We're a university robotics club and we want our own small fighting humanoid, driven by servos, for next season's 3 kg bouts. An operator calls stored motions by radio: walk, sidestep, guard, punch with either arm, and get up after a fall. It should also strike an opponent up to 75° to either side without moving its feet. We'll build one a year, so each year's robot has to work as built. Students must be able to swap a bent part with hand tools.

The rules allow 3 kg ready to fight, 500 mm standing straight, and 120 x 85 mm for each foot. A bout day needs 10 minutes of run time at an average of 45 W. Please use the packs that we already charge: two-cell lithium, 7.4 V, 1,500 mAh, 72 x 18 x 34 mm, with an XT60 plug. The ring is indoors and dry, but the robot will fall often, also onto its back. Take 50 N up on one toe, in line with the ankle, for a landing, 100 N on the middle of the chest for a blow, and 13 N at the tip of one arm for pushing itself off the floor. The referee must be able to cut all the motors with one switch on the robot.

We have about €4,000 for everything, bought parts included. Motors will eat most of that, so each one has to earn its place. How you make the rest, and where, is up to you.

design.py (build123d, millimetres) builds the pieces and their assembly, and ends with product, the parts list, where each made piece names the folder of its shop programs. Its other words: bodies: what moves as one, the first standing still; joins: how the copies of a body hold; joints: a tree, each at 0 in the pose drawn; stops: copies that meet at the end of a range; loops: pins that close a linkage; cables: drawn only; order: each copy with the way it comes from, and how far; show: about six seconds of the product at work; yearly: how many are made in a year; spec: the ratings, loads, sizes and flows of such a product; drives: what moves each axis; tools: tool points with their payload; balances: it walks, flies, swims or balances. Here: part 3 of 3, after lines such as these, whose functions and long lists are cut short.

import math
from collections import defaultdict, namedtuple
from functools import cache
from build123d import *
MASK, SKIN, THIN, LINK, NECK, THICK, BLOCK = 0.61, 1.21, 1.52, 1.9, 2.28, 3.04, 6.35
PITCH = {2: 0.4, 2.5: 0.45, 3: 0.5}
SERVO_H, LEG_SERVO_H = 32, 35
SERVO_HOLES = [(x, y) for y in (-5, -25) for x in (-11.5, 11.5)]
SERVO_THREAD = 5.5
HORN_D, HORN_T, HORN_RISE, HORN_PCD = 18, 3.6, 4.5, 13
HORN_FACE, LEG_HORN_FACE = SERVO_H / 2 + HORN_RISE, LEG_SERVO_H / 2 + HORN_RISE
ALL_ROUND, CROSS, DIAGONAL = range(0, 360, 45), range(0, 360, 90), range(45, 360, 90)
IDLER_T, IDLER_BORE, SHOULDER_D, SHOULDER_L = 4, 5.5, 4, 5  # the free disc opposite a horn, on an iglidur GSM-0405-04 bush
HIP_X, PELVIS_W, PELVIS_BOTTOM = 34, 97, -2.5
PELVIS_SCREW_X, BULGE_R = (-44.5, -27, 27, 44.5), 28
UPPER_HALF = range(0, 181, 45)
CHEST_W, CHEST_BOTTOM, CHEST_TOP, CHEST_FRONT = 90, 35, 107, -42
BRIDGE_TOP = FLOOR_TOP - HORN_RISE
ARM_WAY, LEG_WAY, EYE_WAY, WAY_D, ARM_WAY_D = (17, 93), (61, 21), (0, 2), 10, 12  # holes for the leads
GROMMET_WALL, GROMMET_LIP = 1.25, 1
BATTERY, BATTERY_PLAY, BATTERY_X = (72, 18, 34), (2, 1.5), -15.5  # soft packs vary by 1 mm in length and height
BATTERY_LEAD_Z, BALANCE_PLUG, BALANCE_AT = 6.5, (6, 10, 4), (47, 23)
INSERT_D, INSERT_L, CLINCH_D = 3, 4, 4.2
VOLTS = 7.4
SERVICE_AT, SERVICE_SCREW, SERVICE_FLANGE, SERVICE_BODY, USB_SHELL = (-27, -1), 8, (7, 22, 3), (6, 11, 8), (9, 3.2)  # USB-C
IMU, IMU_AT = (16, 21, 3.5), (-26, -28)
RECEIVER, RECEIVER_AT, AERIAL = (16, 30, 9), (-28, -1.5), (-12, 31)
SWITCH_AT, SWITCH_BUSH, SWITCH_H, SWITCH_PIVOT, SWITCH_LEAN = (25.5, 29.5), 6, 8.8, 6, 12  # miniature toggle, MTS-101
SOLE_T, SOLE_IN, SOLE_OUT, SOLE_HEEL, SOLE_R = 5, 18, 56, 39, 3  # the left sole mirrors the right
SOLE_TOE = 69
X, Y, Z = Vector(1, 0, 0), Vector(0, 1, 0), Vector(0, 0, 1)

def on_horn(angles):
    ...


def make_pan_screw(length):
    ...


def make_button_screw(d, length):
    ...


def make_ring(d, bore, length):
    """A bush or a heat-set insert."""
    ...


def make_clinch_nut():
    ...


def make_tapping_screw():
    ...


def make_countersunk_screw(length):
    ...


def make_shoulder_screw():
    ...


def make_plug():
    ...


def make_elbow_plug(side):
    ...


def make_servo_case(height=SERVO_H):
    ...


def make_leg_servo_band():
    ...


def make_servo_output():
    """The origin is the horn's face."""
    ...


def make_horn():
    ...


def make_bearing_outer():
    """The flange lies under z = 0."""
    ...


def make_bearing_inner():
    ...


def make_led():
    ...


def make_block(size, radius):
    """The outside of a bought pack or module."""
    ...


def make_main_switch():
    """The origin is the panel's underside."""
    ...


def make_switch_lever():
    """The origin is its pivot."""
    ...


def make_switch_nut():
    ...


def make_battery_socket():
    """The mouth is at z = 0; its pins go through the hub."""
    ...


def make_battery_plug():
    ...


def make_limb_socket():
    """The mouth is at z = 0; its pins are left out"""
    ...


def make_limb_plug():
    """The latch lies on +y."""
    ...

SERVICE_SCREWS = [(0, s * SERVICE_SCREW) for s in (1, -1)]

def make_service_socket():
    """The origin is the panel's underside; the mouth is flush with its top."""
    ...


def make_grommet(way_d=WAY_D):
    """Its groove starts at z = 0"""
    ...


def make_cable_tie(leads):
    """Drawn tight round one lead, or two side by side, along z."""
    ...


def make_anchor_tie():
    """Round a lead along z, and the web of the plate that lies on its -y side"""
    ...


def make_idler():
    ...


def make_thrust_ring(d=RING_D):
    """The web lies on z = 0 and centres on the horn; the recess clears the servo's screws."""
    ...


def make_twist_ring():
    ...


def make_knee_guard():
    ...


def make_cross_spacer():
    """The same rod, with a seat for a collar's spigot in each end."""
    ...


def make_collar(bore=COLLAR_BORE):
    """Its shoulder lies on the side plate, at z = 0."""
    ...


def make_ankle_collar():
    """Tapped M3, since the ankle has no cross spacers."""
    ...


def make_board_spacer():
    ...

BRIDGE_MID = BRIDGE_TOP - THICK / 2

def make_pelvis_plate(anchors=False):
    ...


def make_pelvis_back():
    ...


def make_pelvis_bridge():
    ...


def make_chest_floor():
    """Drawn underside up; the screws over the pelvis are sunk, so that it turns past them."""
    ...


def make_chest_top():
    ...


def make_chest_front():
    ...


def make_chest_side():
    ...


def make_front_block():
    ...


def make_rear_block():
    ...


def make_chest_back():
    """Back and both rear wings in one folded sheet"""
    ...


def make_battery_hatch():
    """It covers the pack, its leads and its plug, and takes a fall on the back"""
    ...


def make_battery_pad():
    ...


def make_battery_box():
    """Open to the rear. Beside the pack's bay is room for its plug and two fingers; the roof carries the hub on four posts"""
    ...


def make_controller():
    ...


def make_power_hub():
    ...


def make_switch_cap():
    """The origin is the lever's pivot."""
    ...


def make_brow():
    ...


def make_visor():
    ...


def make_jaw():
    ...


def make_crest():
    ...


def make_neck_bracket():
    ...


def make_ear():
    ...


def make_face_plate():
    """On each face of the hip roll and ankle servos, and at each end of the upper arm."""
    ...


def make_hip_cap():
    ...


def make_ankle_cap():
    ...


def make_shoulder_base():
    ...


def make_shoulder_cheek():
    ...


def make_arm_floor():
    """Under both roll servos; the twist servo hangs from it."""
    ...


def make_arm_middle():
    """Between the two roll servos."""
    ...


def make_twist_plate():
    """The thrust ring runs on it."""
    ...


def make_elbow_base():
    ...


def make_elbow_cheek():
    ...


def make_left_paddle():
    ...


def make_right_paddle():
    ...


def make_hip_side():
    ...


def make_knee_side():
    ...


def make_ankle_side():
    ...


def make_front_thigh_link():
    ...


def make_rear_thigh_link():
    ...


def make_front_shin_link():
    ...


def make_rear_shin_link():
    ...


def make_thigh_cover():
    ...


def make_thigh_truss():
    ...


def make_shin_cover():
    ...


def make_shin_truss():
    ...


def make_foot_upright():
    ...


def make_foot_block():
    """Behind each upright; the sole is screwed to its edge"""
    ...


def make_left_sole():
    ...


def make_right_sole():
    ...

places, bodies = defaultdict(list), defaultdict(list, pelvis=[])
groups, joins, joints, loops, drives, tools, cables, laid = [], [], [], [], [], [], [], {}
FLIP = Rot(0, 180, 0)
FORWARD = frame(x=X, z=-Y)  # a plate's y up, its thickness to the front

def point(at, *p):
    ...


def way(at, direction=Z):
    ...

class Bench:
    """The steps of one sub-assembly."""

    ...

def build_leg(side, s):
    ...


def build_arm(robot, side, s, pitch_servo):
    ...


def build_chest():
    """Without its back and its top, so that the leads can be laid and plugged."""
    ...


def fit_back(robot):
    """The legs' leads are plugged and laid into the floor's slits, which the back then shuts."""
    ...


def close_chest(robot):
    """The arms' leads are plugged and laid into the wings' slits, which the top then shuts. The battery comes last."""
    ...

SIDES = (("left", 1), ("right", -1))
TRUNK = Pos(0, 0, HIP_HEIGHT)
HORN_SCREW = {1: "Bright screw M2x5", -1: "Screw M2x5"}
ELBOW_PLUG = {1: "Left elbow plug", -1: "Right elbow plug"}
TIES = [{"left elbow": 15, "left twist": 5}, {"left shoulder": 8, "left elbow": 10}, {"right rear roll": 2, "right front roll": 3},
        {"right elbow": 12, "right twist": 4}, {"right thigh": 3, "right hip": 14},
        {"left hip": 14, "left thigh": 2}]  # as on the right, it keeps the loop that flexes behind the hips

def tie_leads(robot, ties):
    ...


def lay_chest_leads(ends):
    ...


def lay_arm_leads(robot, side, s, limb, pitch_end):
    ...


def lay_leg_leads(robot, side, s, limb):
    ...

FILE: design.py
def build_robot():
    robot = Bench()
    chest, waist, pitch, ends = build_chest()
    robot.take(chest, TRUNK)
    robot.put("Thrust ring", waist.horn * FLIP, "pelvis", -Z)
    robot.put("Pelvis bridge", TRUNK * Pos(0, 0, BRIDGE_TOP - THICK), "pelvis", -Z)
    robot.screws("Screw M2x6", waist.horn * Pos(0, 0, THICK), on_horn(ALL_ROUND), "pelvis")
    legs = {}
    for piece, turn in (("Pelvis back", 180), ("Pelvis plate", 0)):
        face = TRUNK * Rot(0, 0, turn) * FORWARD * Pos(0, 0, HORN_FACE)
        robot.put(piece, face, "pelvis")
        robot.screws("Screw M2x6", face * Pos(0, 0, THIN), [(x, BRIDGE_MID) for x in PELVIS_SCREW_X], "pelvis")
        for side, s in SIDES * bool(turn):
            leg, legs[side] = build_leg(side, s)
            robot.take(leg, TRUNK, -Y, 150)
        for s in (1, -1):
            robot.screws(HORN_SCREW[s], face * Pos(s * HIP_X, 0, THIN), on_horn(UPPER_HALF), "pelvis")
    lay_chest_leads(ends)
    for side, s in SIDES:
        lay_leg_leads(robot, side, s, legs[side])
    fit_back(robot)
    for side, s in SIDES:
        lay_arm_leads(robot, side, s, build_arm(robot, side, s, pitch[side]), *ends[side + " pitch"])
    tie_leads(robot, TIES)
    close_chest(robot)
    return robot.steps


def all_of(piece, shape):
    return [at * shape for at in places[piece]]


order = build_robot()

if __name__ == "__main__":
    assembly = Compound(children=[
        *all_of("Pelvis plate", make_pelvis_plate()),  # Pelvis plate
        *all_of("Pelvis back", make_pelvis_back()),  # Pelvis back
        *all_of("Pelvis bridge", make_pelvis_bridge()),  # Pelvis bridge
        *all_of("Chest floor", make_chest_floor()),  # Chest floor
        *all_of("Chest top", make_chest_top()),  # Chest top
        *all_of("Chest front", make_chest_front()),  # Chest front
        *all_of("Chest side", make_chest_side()),  # Chest side
        *all_of("Chest back", make_chest_back()),  # Chest back
        *all_of("Battery hatch", make_battery_hatch()),  # Battery hatch
        *all_of("Front block", make_front_block()),  # Front block
        *all_of("Rear block", make_rear_block()),  # Rear block
        *all_of("Neck bracket", make_neck_bracket()),  # Neck bracket
        *all_of("Brow", make_brow()),  # Brow
        *all_of("Jaw", make_jaw()),  # Jaw
        *all_of("Crest", make_crest()),  # Crest
        *all_of("Ear", make_ear()),  # Ear
        *all_of("Face plate", make_face_plate()),  # Face plate
        *all_of("Hip face plate", make_face_plate()),  # Hip face plate
        *all_of("Shoulder base", make_shoulder_base()),  # Shoulder base
        *all_of("Shoulder cheek", make_shoulder_cheek()),  # Shoulder cheek
        *all_of("Arm floor", make_arm_floor()),  # Arm floor
        *all_of("Arm middle", make_arm_middle()),  # Arm middle
        *all_of("Twist plate", make_twist_plate()),  # Twist plate
        *all_of("Elbow base", make_elbow_base()),  # Elbow base
        *all_of("Elbow cheek", make_elbow_cheek()),  # Elbow cheek
        *all_of("Hip cap", make_hip_cap()),  # Hip cap
        *all_of("Hip side", make_hip_side()),  # Hip side
        *all_of("Knee side", make_knee_side()),  # Knee side
        *all_of("Ankle cap", make_ankle_cap()),  # Ankle cap
        *all_of("Ankle side", make_ankle_side()),  # Ankle side
        *all_of("Front thigh link", make_front_thigh_link()),  # Front thigh link
        *all_of("Rear thigh link", make_rear_thigh_link()),  # Rear thigh link
        *all_of("Front shin link", make_front_shin_link()),  # Front shin link
        *all_of("Rear shin link", make_rear_shin_link()),  # Rear shin link
        *all_of("Thigh cover", make_thigh_cover()),  # Thigh cover
        *all_of("Thigh truss", make_thigh_truss()),  # Thigh truss
        *all_of("Shin cover", make_shin_cover()),  # Shin cover
        *all_of("Shin truss", make_shin_truss()),  # Shin truss
        *all_of("Foot upright", make_foot_upright()),  # Foot upright
        *all_of("Foot block", make_foot_block()),  # Foot block
        *all_of("Visor", make_visor()),  # Visor
        *all_of("Cross spacer", make_cross_spacer()),  # Cross spacer
        *all_of("Knee guard", make_knee_guard()),  # Knee guard
        *all_of("Collar", make_collar()),  # Collar
        *all_of("Ankle collar", make_ankle_collar()),  # Ankle collar
        *all_of("Idler", make_idler()),  # Idler
        *all_of("Thrust ring", make_thrust_ring()),  # Thrust ring
        *all_of("Twist ring", make_twist_ring()),  # Twist ring
        *all_of("Left paddle", make_left_paddle()),  # Left paddle
        *all_of("Right paddle", make_right_paddle()),  # Right paddle
        *all_of("Left sole", make_left_sole()),  # Left sole
        *all_of("Right sole", make_right_sole()),  # Right sole
        *all_of("Battery box", make_battery_box()),  # Battery box
        *all_of("Battery pad", make_battery_pad()),  # Battery pad
        *all_of("Controller", make_controller()),  # Controller
        *all_of("Power hub", make_power_hub()),  # Power hub
        *all_of("Servo case", make_servo_case()),  # Servo case
        *all_of("Servo output", make_servo_output()),  # Servo output
        *all_of("Leg servo case", make_servo_case(LEG_SERVO_H)),  # Leg servo case
        *all_of("Leg servo output", make_servo_output()),  # Leg servo output
        *all_of("Leg servo band", make_leg_servo_band()),  # Leg servo band
        *all_of("Horn", make_horn()),  # Horn
        *all_of("Bearing outer ring", make_bearing_outer()),  # Bearing outer ring
        *all_of("Bearing inner ring", make_bearing_inner()),  # Bearing inner ring
        *all_of("Shoulder screw", make_shoulder_screw()),  # Shoulder screw
        *all_of("Screw M2x5", make_pan_screw(5)),  # Screw M2x5
        *all_of("Screw M2x6", make_pan_screw(6)),  # Screw M2x6
        *all_of("Screw M2x4", make_pan_screw(4)),  # Screw M2x4
        *all_of("Bright screw M2x5", make_pan_screw(5)),  # Bright screw M2x5
        *all_of("Bright screw M2x6", make_pan_screw(6)),  # Bright screw M2x6
        *all_of("Screw M2.5x6", make_button_screw(2.5, 6)),  # Screw M2.5x6
        *all_of("Screw M3x6", make_button_screw(3, 6)),  # Screw M3x6
        *all_of("Screw M3x8", make_button_screw(3, 8)),  # Screw M3x8
        *all_of("Screw M3x16", make_button_screw(3, 16)),  # Screw M3x16
        *all_of("Countersunk screw M2x6", make_countersunk_screw(6)),  # Countersunk screw M2x6
        *all_of("Countersunk screw M2x8", make_countersunk_screw(8)),  # Countersunk screw M2x8
        *all_of("Bright screw M2x8", make_pan_screw(8)),  # Bright screw M2x8
        *all_of("Idler bush", make_ring(IDLER_BORE + 0.04, SHOULDER_D + 0.04, IDLER_T)),  # Idler bush
        *all_of("Insert", make_ring(INSERT_D, 2, INSERT_L)),  # Insert
        *all_of("Clinch nut", make_clinch_nut()),  # Clinch nut

        *all_of("Tapping screw", make_tapping_screw()),  # Tapping screw
        *all_of("Board spacer", make_board_spacer()),  # Board spacer
        *all_of("Eye LED", make_led()),  # Eye LED
        *all_of("Battery", make_block(BATTERY, 2)),  # Battery
        *all_of("Inertial board", make_block(IMU, 1)),  # Inertial board
        *all_of("Receiver", make_block(RECEIVER, 2)),  # Receiver
        *all_of("Main switch", make_main_switch()),  # Main switch
        *all_of("Switch lever", make_switch_lever()),  # Switch lever
        *all_of("Switch cap", make_switch_cap()),  # Switch cap
        *all_of("Battery socket", make_battery_socket()),  # Battery socket
        *all_of("Battery plug", make_battery_plug()),  # Battery plug
        *all_of("Balance plug", make_block(BALANCE_PLUG, 0.5)),  # Balance plug
        *all_of("Arm socket", make_limb_socket()),  # Arm socket
        *all_of("Leg socket", make_limb_socket()),  # Leg socket
        *all_of("Limb plug", make_limb_plug()),  # Limb plug
        *all_of("Service socket", make_service_socket()),  # Service socket
        *all_of("Servo plug", make_plug()),  # Servo plug
        *all_of("Left elbow plug", make_elbow_plug(1)),  # Left elbow plug
        *all_of("Right elbow plug", make_elbow_plug(-1)),  # Right elbow plug
        *all_of("Grommet", make_grommet()),  # Grommet
        *all_of("Arm grommet", make_grommet(ARM_WAY_D)),  # Arm grommet
        *all_of("Anchor tie", make_anchor_tie()),  # Anchor tie
        *all_of("Cable tie", make_cable_tie(2)),  # Cable tie
        *all_of("Lead stop", make_cable_tie(1)),  # Lead stop
        *all_of("Switch nut", make_switch_nut()),  # Switch nut
    ])

ALUMINIUM, FOLDING, HIGH_STRENGTH = "aluminium 6061-T6", "aluminium 5052-H32", "aluminium 7075-T6"
COPPER_RED = "#a5746a anodised aluminium"


def made(*names, material=ALUMINIUM, finish="aluminium"):
    return {name: {"folder": name.lower().replace(" ", "_"), "material": material, "finish": finish} for name in names}


def thread(d, start, end, male=False, pitch=None):
    return {"male": male, "d": d, "pitch": pitch or PITCH[d], "from": list(start), "to": list(end)}


def servo_pieces(kind, name, height, grams):
    case = [thread(2, (x, y, s * height / 2), (x, y, s * (height / 2 - SERVO_THREAD))) for x, y in SERVO_HOLES for s in (1, -1)]
    return {kind + " case": {"bought": name, "material": "PA6-GF30", "finish": "black plastic", "grams": grams,
                             "threads": case + [thread(3, (0, 0, -height / 2), (0, 0, SERVO_THREAD - height / 2))]},
            kind + " output": {"bought": name, "material": "steel", "finish": "steel", "grams": 2, "threads": [thread(3, (0, 0, -1), (0, 0, -8))]}}


def arm_move(side, pitch=0, roll=0, twist=0, elbow=0):
    return {f"{side} shoulder pitch": pitch, f"{side} shoulder roll": roll, f"{side} arm twist": twist, f"{side} elbow": elbow}


def leg_move(side, roll=0, thigh=0, shin=0):
    return {f"{side} hip roll": roll, f"{side} thigh": thigh, f"{side} shin": shin, f"{side} ankle roll": roll}


GUARD, PUNCH, SWEEP, STEP = (-60, -5, 25, 40), (-115, 10, 70, -20), (-20, 75, -30, -45), (12, 32, 18)
SERVO_NAME = "coreless serial bus servo 7.4 V 3.4 N m 0.13 s, 5 A at stall, 3.3 V bus, 42 x 28 x 32"
LEG_SERVO_NAME = "brushless serial bus servo 7.4 V 6.8 N m 0.13 s, 10 A at stall, 3.3 V bus, 42 x 28 x 35"  # an estimate, in the class of the Futaba HPS-A700
BEARING_NAME = "flanged ball bearing F693ZZ 3 x 8 x 4"
SWITCH_NAME = "miniature toggle switch MTS-101, on-off, 3 A 30 V"

product = {
    "name": "Fighting biped with parallel-link legs",
    "yearly": 1,
    "pieces": {
        **made("Pelvis plate", "Chest front", "Hip face plate", finish=COPPER_RED),
        **made("Pelvis back", "Pelvis bridge", "Chest floor", "Chest top", "Front block", "Rear block", "Ear", "Face plate", "Shoulder base", "Shoulder cheek",
               "Arm floor", "Arm middle", "Twist plate", "Elbow base", "Elbow cheek", "Hip cap", "Hip side", "Knee side", "Ankle cap", "Ankle side",
               "Front thigh link", "Rear thigh link", "Front shin link", "Rear shin link", "Thigh cover", "Thigh truss", "Shin cover", "Shin truss",
               "Foot upright", "Foot block", "Cross spacer", "Knee guard", "Collar", "Ankle collar", "Idler"),
        **made("Chest side", material=HIGH_STRENGTH),  # it carries a whole arm beside the horn's hole
        **made("Chest back", "Neck bracket", "Brow", "Jaw", "Crest", material=FOLDING),
        **made("Visor", material=FOLDING, finish="black paint"),
        **made("Thrust ring", "Twist ring", material="acetal (POM)", finish="#d8d8d4 plastic"),
        **made("Left paddle", "Right paddle", "Battery hatch", material="PC", finish="clear"),
        **made("Left sole", "Right sole", material="plywood", finish="plywood"),
        **made("Battery box", material="PA12", finish="white plastic"),
        **made("Switch cap", material="PA12", finish="black plastic"),
        **made("Battery pad", material="foam", finish="black rubber"),
        **made("Controller", "Power hub", material="FR4", finish="green plastic"),
        **servo_pieces("Servo", SERVO_NAME, SERVO_H, 62),
        **servo_pieces("Leg servo", LEG_SERVO_NAME, LEG_SERVO_H, 72),
        "Leg servo band": {"bought": LEG_SERVO_NAME, "material": "aluminium", "finish": "#e8e8e6 paint", "grams": 3},
        "Horn": {"bought": "aluminium servo horn 18, 6 mm spline, 8 x M2 on 13", "material": "aluminium", "finish": "aluminium", "grams": 2,
                 "threads": [thread(2, (x, y, 0), (x, y, -HORN_T)) for x, y in on_horn(ALL_ROUND)]},
        "Bearing outer ring": {"bought": BEARING_NAME, "material": "steel", "finish": "steel", "grams": 0.7},
        "Bearing inner ring": {"bought": BEARING_NAME, "material": "steel", "finish": "steel", "grams": 0.25},
        "Idler bush": {"bought": "plain bush iglidur GSM-0405-04, 4 x 5.5 x 4", "material": "PA6", "finish": "dark grey plastic", "grams": 0.07},  # a filled bearing compound
        # Screws in metal threads get medium threadlocker; those in plastic, or through polycarbonate, go in dry.
        "Shoulder screw": {"bought": "shoulder screw 4 x 5, thread M3 x 4, head 6 x 3", "material": "steel", "finish": "steel", "grams": 1,
                           "threads": [thread(3, (0, 0, -SHOULDER_L), (0, 0, -SHOULDER_L - 4), male=True)]},
        **{f"Screw M2x{n}": {"bought": f"ISO7045 M2x{n}", "finish": "blackened steel"} for n in (5, 6)},
        "Screw M2x4": {"bought": "ISO7045 M2x4"},
        **{f"Bright screw M2x{n}": {"bought": f"ISO7045 M2x{n}"} for n in (5, 6, 8)},
        **{f"Screw {size}": {"bought": f"ISO7380 {size}", "finish": "blackened steel"} for size in ("M2.5x6", "M3x8", "M3x16")},
        "Screw M3x6": {"bought": "ISO7380 M3x6", "finish": "zinc steel"},
        **{f"Countersunk screw M2x{n}": {"bought": f"ISO10642 M2x{n}"} for n in (6, 8)},
        "Insert": {"bought": "INSERT M2x4"},
        "Clinch nut": {"bought": "CLINCH M2.5"},
        "Tapping screw": {"bought": "TAPPING 2.2x6.5"},
        "Board spacer": {"bought": "nylon spacer 4 x 2.2 x 1", "material": "PA6", "finish": "white plastic", "grams": 0.01},
        "Eye LED": {"bought": "LED 3", "finish": "#2a6cff plastic"},
        "Battery": {"bought": "lithium polymer pack 2S 7.4 V 1500 mAh 100C (150 A), 12 AWG leads and balance lead", "finish": "#30343c plastic", "grams": 88},
        "Inertial board": {"bought": "gyro and accelerometer module MPU-6050, 3.3 V, on foam tape", "finish": "#1d4f9c plastic", "grams": 2},
        "Receiver": {"bought": "2.4 GHz gamepad receiver 5 V 0.2 W with wire aerial", "material": "ABS", "finish": "black plastic", "grams": 6},
        "Main switch": {"bought": SWITCH_NAME, "finish": "steel", "grams": 4, "threads": [thread(SWITCH_BUSH, (0, 0, 0), (0, 0, SWITCH_H), True, 0.75)]},
        "Switch lever": {"bought": SWITCH_NAME, "finish": "steel", "grams": 0.8},
        **{f"Battery {half}": {"bought": f"XT60 {half} 60 A, 180 A peak", "material": "PA6", "finish": "#e6b91e plastic", "grams": 3.4} for half in ("socket", "plug")},
        "Balance plug": {"bought": "balance plug JST XHP-3", "material": "PA6", "finish": "white plastic", "grams": 0.2},
        **{name: {"bought": f"Molex Mega-Fit {kind}, 2 x 2, 23 A", "material": "PA6", "finish": "black plastic", "grams": 2.5}
           for name, kind in (("Arm socket", "angled socket 76825-0004"), ("Leg socket", "upright socket 76829-0104"), ("Limb plug", "latching plug 171692-0104"))},
        "Service socket": {"bought": "USB-C panel socket with four-core lead", "material": "PA6", "finish": "black plastic", "grams": 2,
                           "threads": [thread(2, (x, y, 0), (x, y, -SERVICE_FLANGE[2])) for x, y in SERVICE_SCREWS]},
        **{name: {"bought": "keyed latching plug Molex Micro-Fit+, three poles, 13 A, in a heat-shrink boot", "material": "PA6", "finish": "black plastic", "grams": 0.7}
           for name in ("Servo plug", *ELBOW_PLUG.values())},
        **{name: {"bought": f"slit cable grommet for a hole of {d}, bore {d - 2 * GROMMET_WALL}", "material": "rubber", "finish": "black rubber", "grams": 0.2}
           for name, d in (("Grommet", WAY_D), ("Arm grommet", ARM_WAY_D))},
        **{name: {"bought": "cable tie 2.5 x 100", "material": "PA6", "finish": "#1f6fe0 plastic", "grams": 0.1} for name in ("Cable tie", "Lead stop", "Anchor tie")},
        "Switch nut": {"bought": "ISO4035 M6x0.75"},
    },
    "bodies": dict(bodies),
    "joins": joins,
    "joints": joints,
    "stops": [{"joint": "main switch", "at": at, "between": ["Switch lever-1", "Main switch-1"]} for at in (-2 * SWITCH_LEAN, 0)],
    "loops": loops,
    "drives": drives,
    "tools": tools,
    "balances": True,
    # Rails: VBUS, 7.4 V, takes 6 A on average, 48 A with every drive at its rated torque, and 120 A with all 19 servos stalled at once.
    #   It runs from the pack (150 A) through 12 AWG leads, the XT60 (60 A, 180 A peak), the hub's main fuse F1 (60 A) and its transistors Q1 to Q3.
    #   The main switch, on hub J3, holds these on with 1 mA; it is the stop, and it or a broken wire cuts every drive.
    #   The controller makes 5 V, 0.2 A (AMS1117) for receiver and eyes, and 3.3 V, 0.1 A (MCP1700) for itself and the sensor.
    # Each servo holds its own motor driver and potentiometer, and has no brake. It stalls at 5 A, a leg servo at 10 A, and its overload
    #   protection is set to fall back to the rated torque (2 A, 4 A) after 1 s. Three-core leads (ground, VBUS, serial bus) feed them.
    #   The leads are spliced in each plug's boot, so that a servo's plug (13 A) carries that servo alone, and a pulled plug drops no other.
    #   Arms, hub J4 (left) and J6 (right): 10 A rated, 25 A peak. One short lead goes to the shoulder pitch; a ring, fed at both ends,
    #     runs over front roll, rear roll, twist and elbow. Its bus core is left open between rear roll and twist.
    #   Legs, hub J5 (left) and J7 (right): 12 A rated, 30 A peak, to hip roll, thigh, shin and ankle roll.
    #   Each limb has a 23 A plug, 16 AWG leads (22 A) and a mini blade fuse of 20 A, which bears 30 A for some seconds and opens on a short.
    #   Waist, hub J8: 4 A rated, 10 A peak for 1 s at most, on an 8.5 A plug, which bears that second, 20 AWG (11 A) and a mini blade fuse of 10 A.
    #   The five stand in holders under the chest top.
    #   The left side and the waist hang on USART1, the right side on USART2.
    # The link lead, on a resettable fuse of 0.5 A, joins hub J9 to controller J1. Controller J2: receiver, on a timer input; J3: gyro and
    #   accelerometer, on I2C; J4: the eyes, two wires each; J5: the USB socket in the chest top, for firmware, servo zeros and motions.
    #   J2 to J5 have 6, 4, 3 and 5 poles, so that no lead fits another's socket; the eyes' cathodes are spliced behind their plug's middle pole.
    "cables": cables,
    "order": groups + order,
    "show": [{"light": True, "seconds": 0.4},
             {"move": arm_move("left", *GUARD) | arm_move("right", *GUARD), "seconds": 0.8},
             {"move": leg_move("left", *STEP), "seconds": 0.5}, {"move": leg_move("left"), "seconds": 0.4},
             {"move": leg_move("right", *STEP), "seconds": 0.5}, {"move": leg_move("right"), "seconds": 0.4},
             {"move": {"waist": -50} | arm_move("left", *PUNCH), "seconds": 0.7},
             {"move": {"waist": 50} | arm_move("left", *GUARD) | arm_move("right", *PUNCH), "seconds": 0.9},
             {"move": {"waist": 0} | arm_move("left", *SWEEP) | arm_move("right", *SWEEP), "seconds": 0.9},
             {"move": arm_move("left") | arm_move("right"), "seconds": 0.9}],
    "spec": {"grams": 2800, "volts": VOLTS, "watts": 45, "run_hours": 0.17,
             # Pushing off the floor with nearly half its weight on a paddle, landing on one toe with nearly twice its weight, and a blow on the chest
             "loads": [{"on": "Left paddle-1", "newtons": 13, "way": way(places["Left paddle"][0]), "at": tools[0]["at"]},
                       {"on": "Left sole-1", "newtons": 50, "way": [0, 0, 1], "at": point(places["Left sole"][0], 0, 5 - SOLE_TOE, SOLE_T)},
                       {"on": "Chest front-1", "newtons": 100, "way": [0, 1, 0], "at": point(places["Chest front"][0], 0, (CHEST_BOTTOM + CHEST_TOP) / 2, THIN)}]},
}
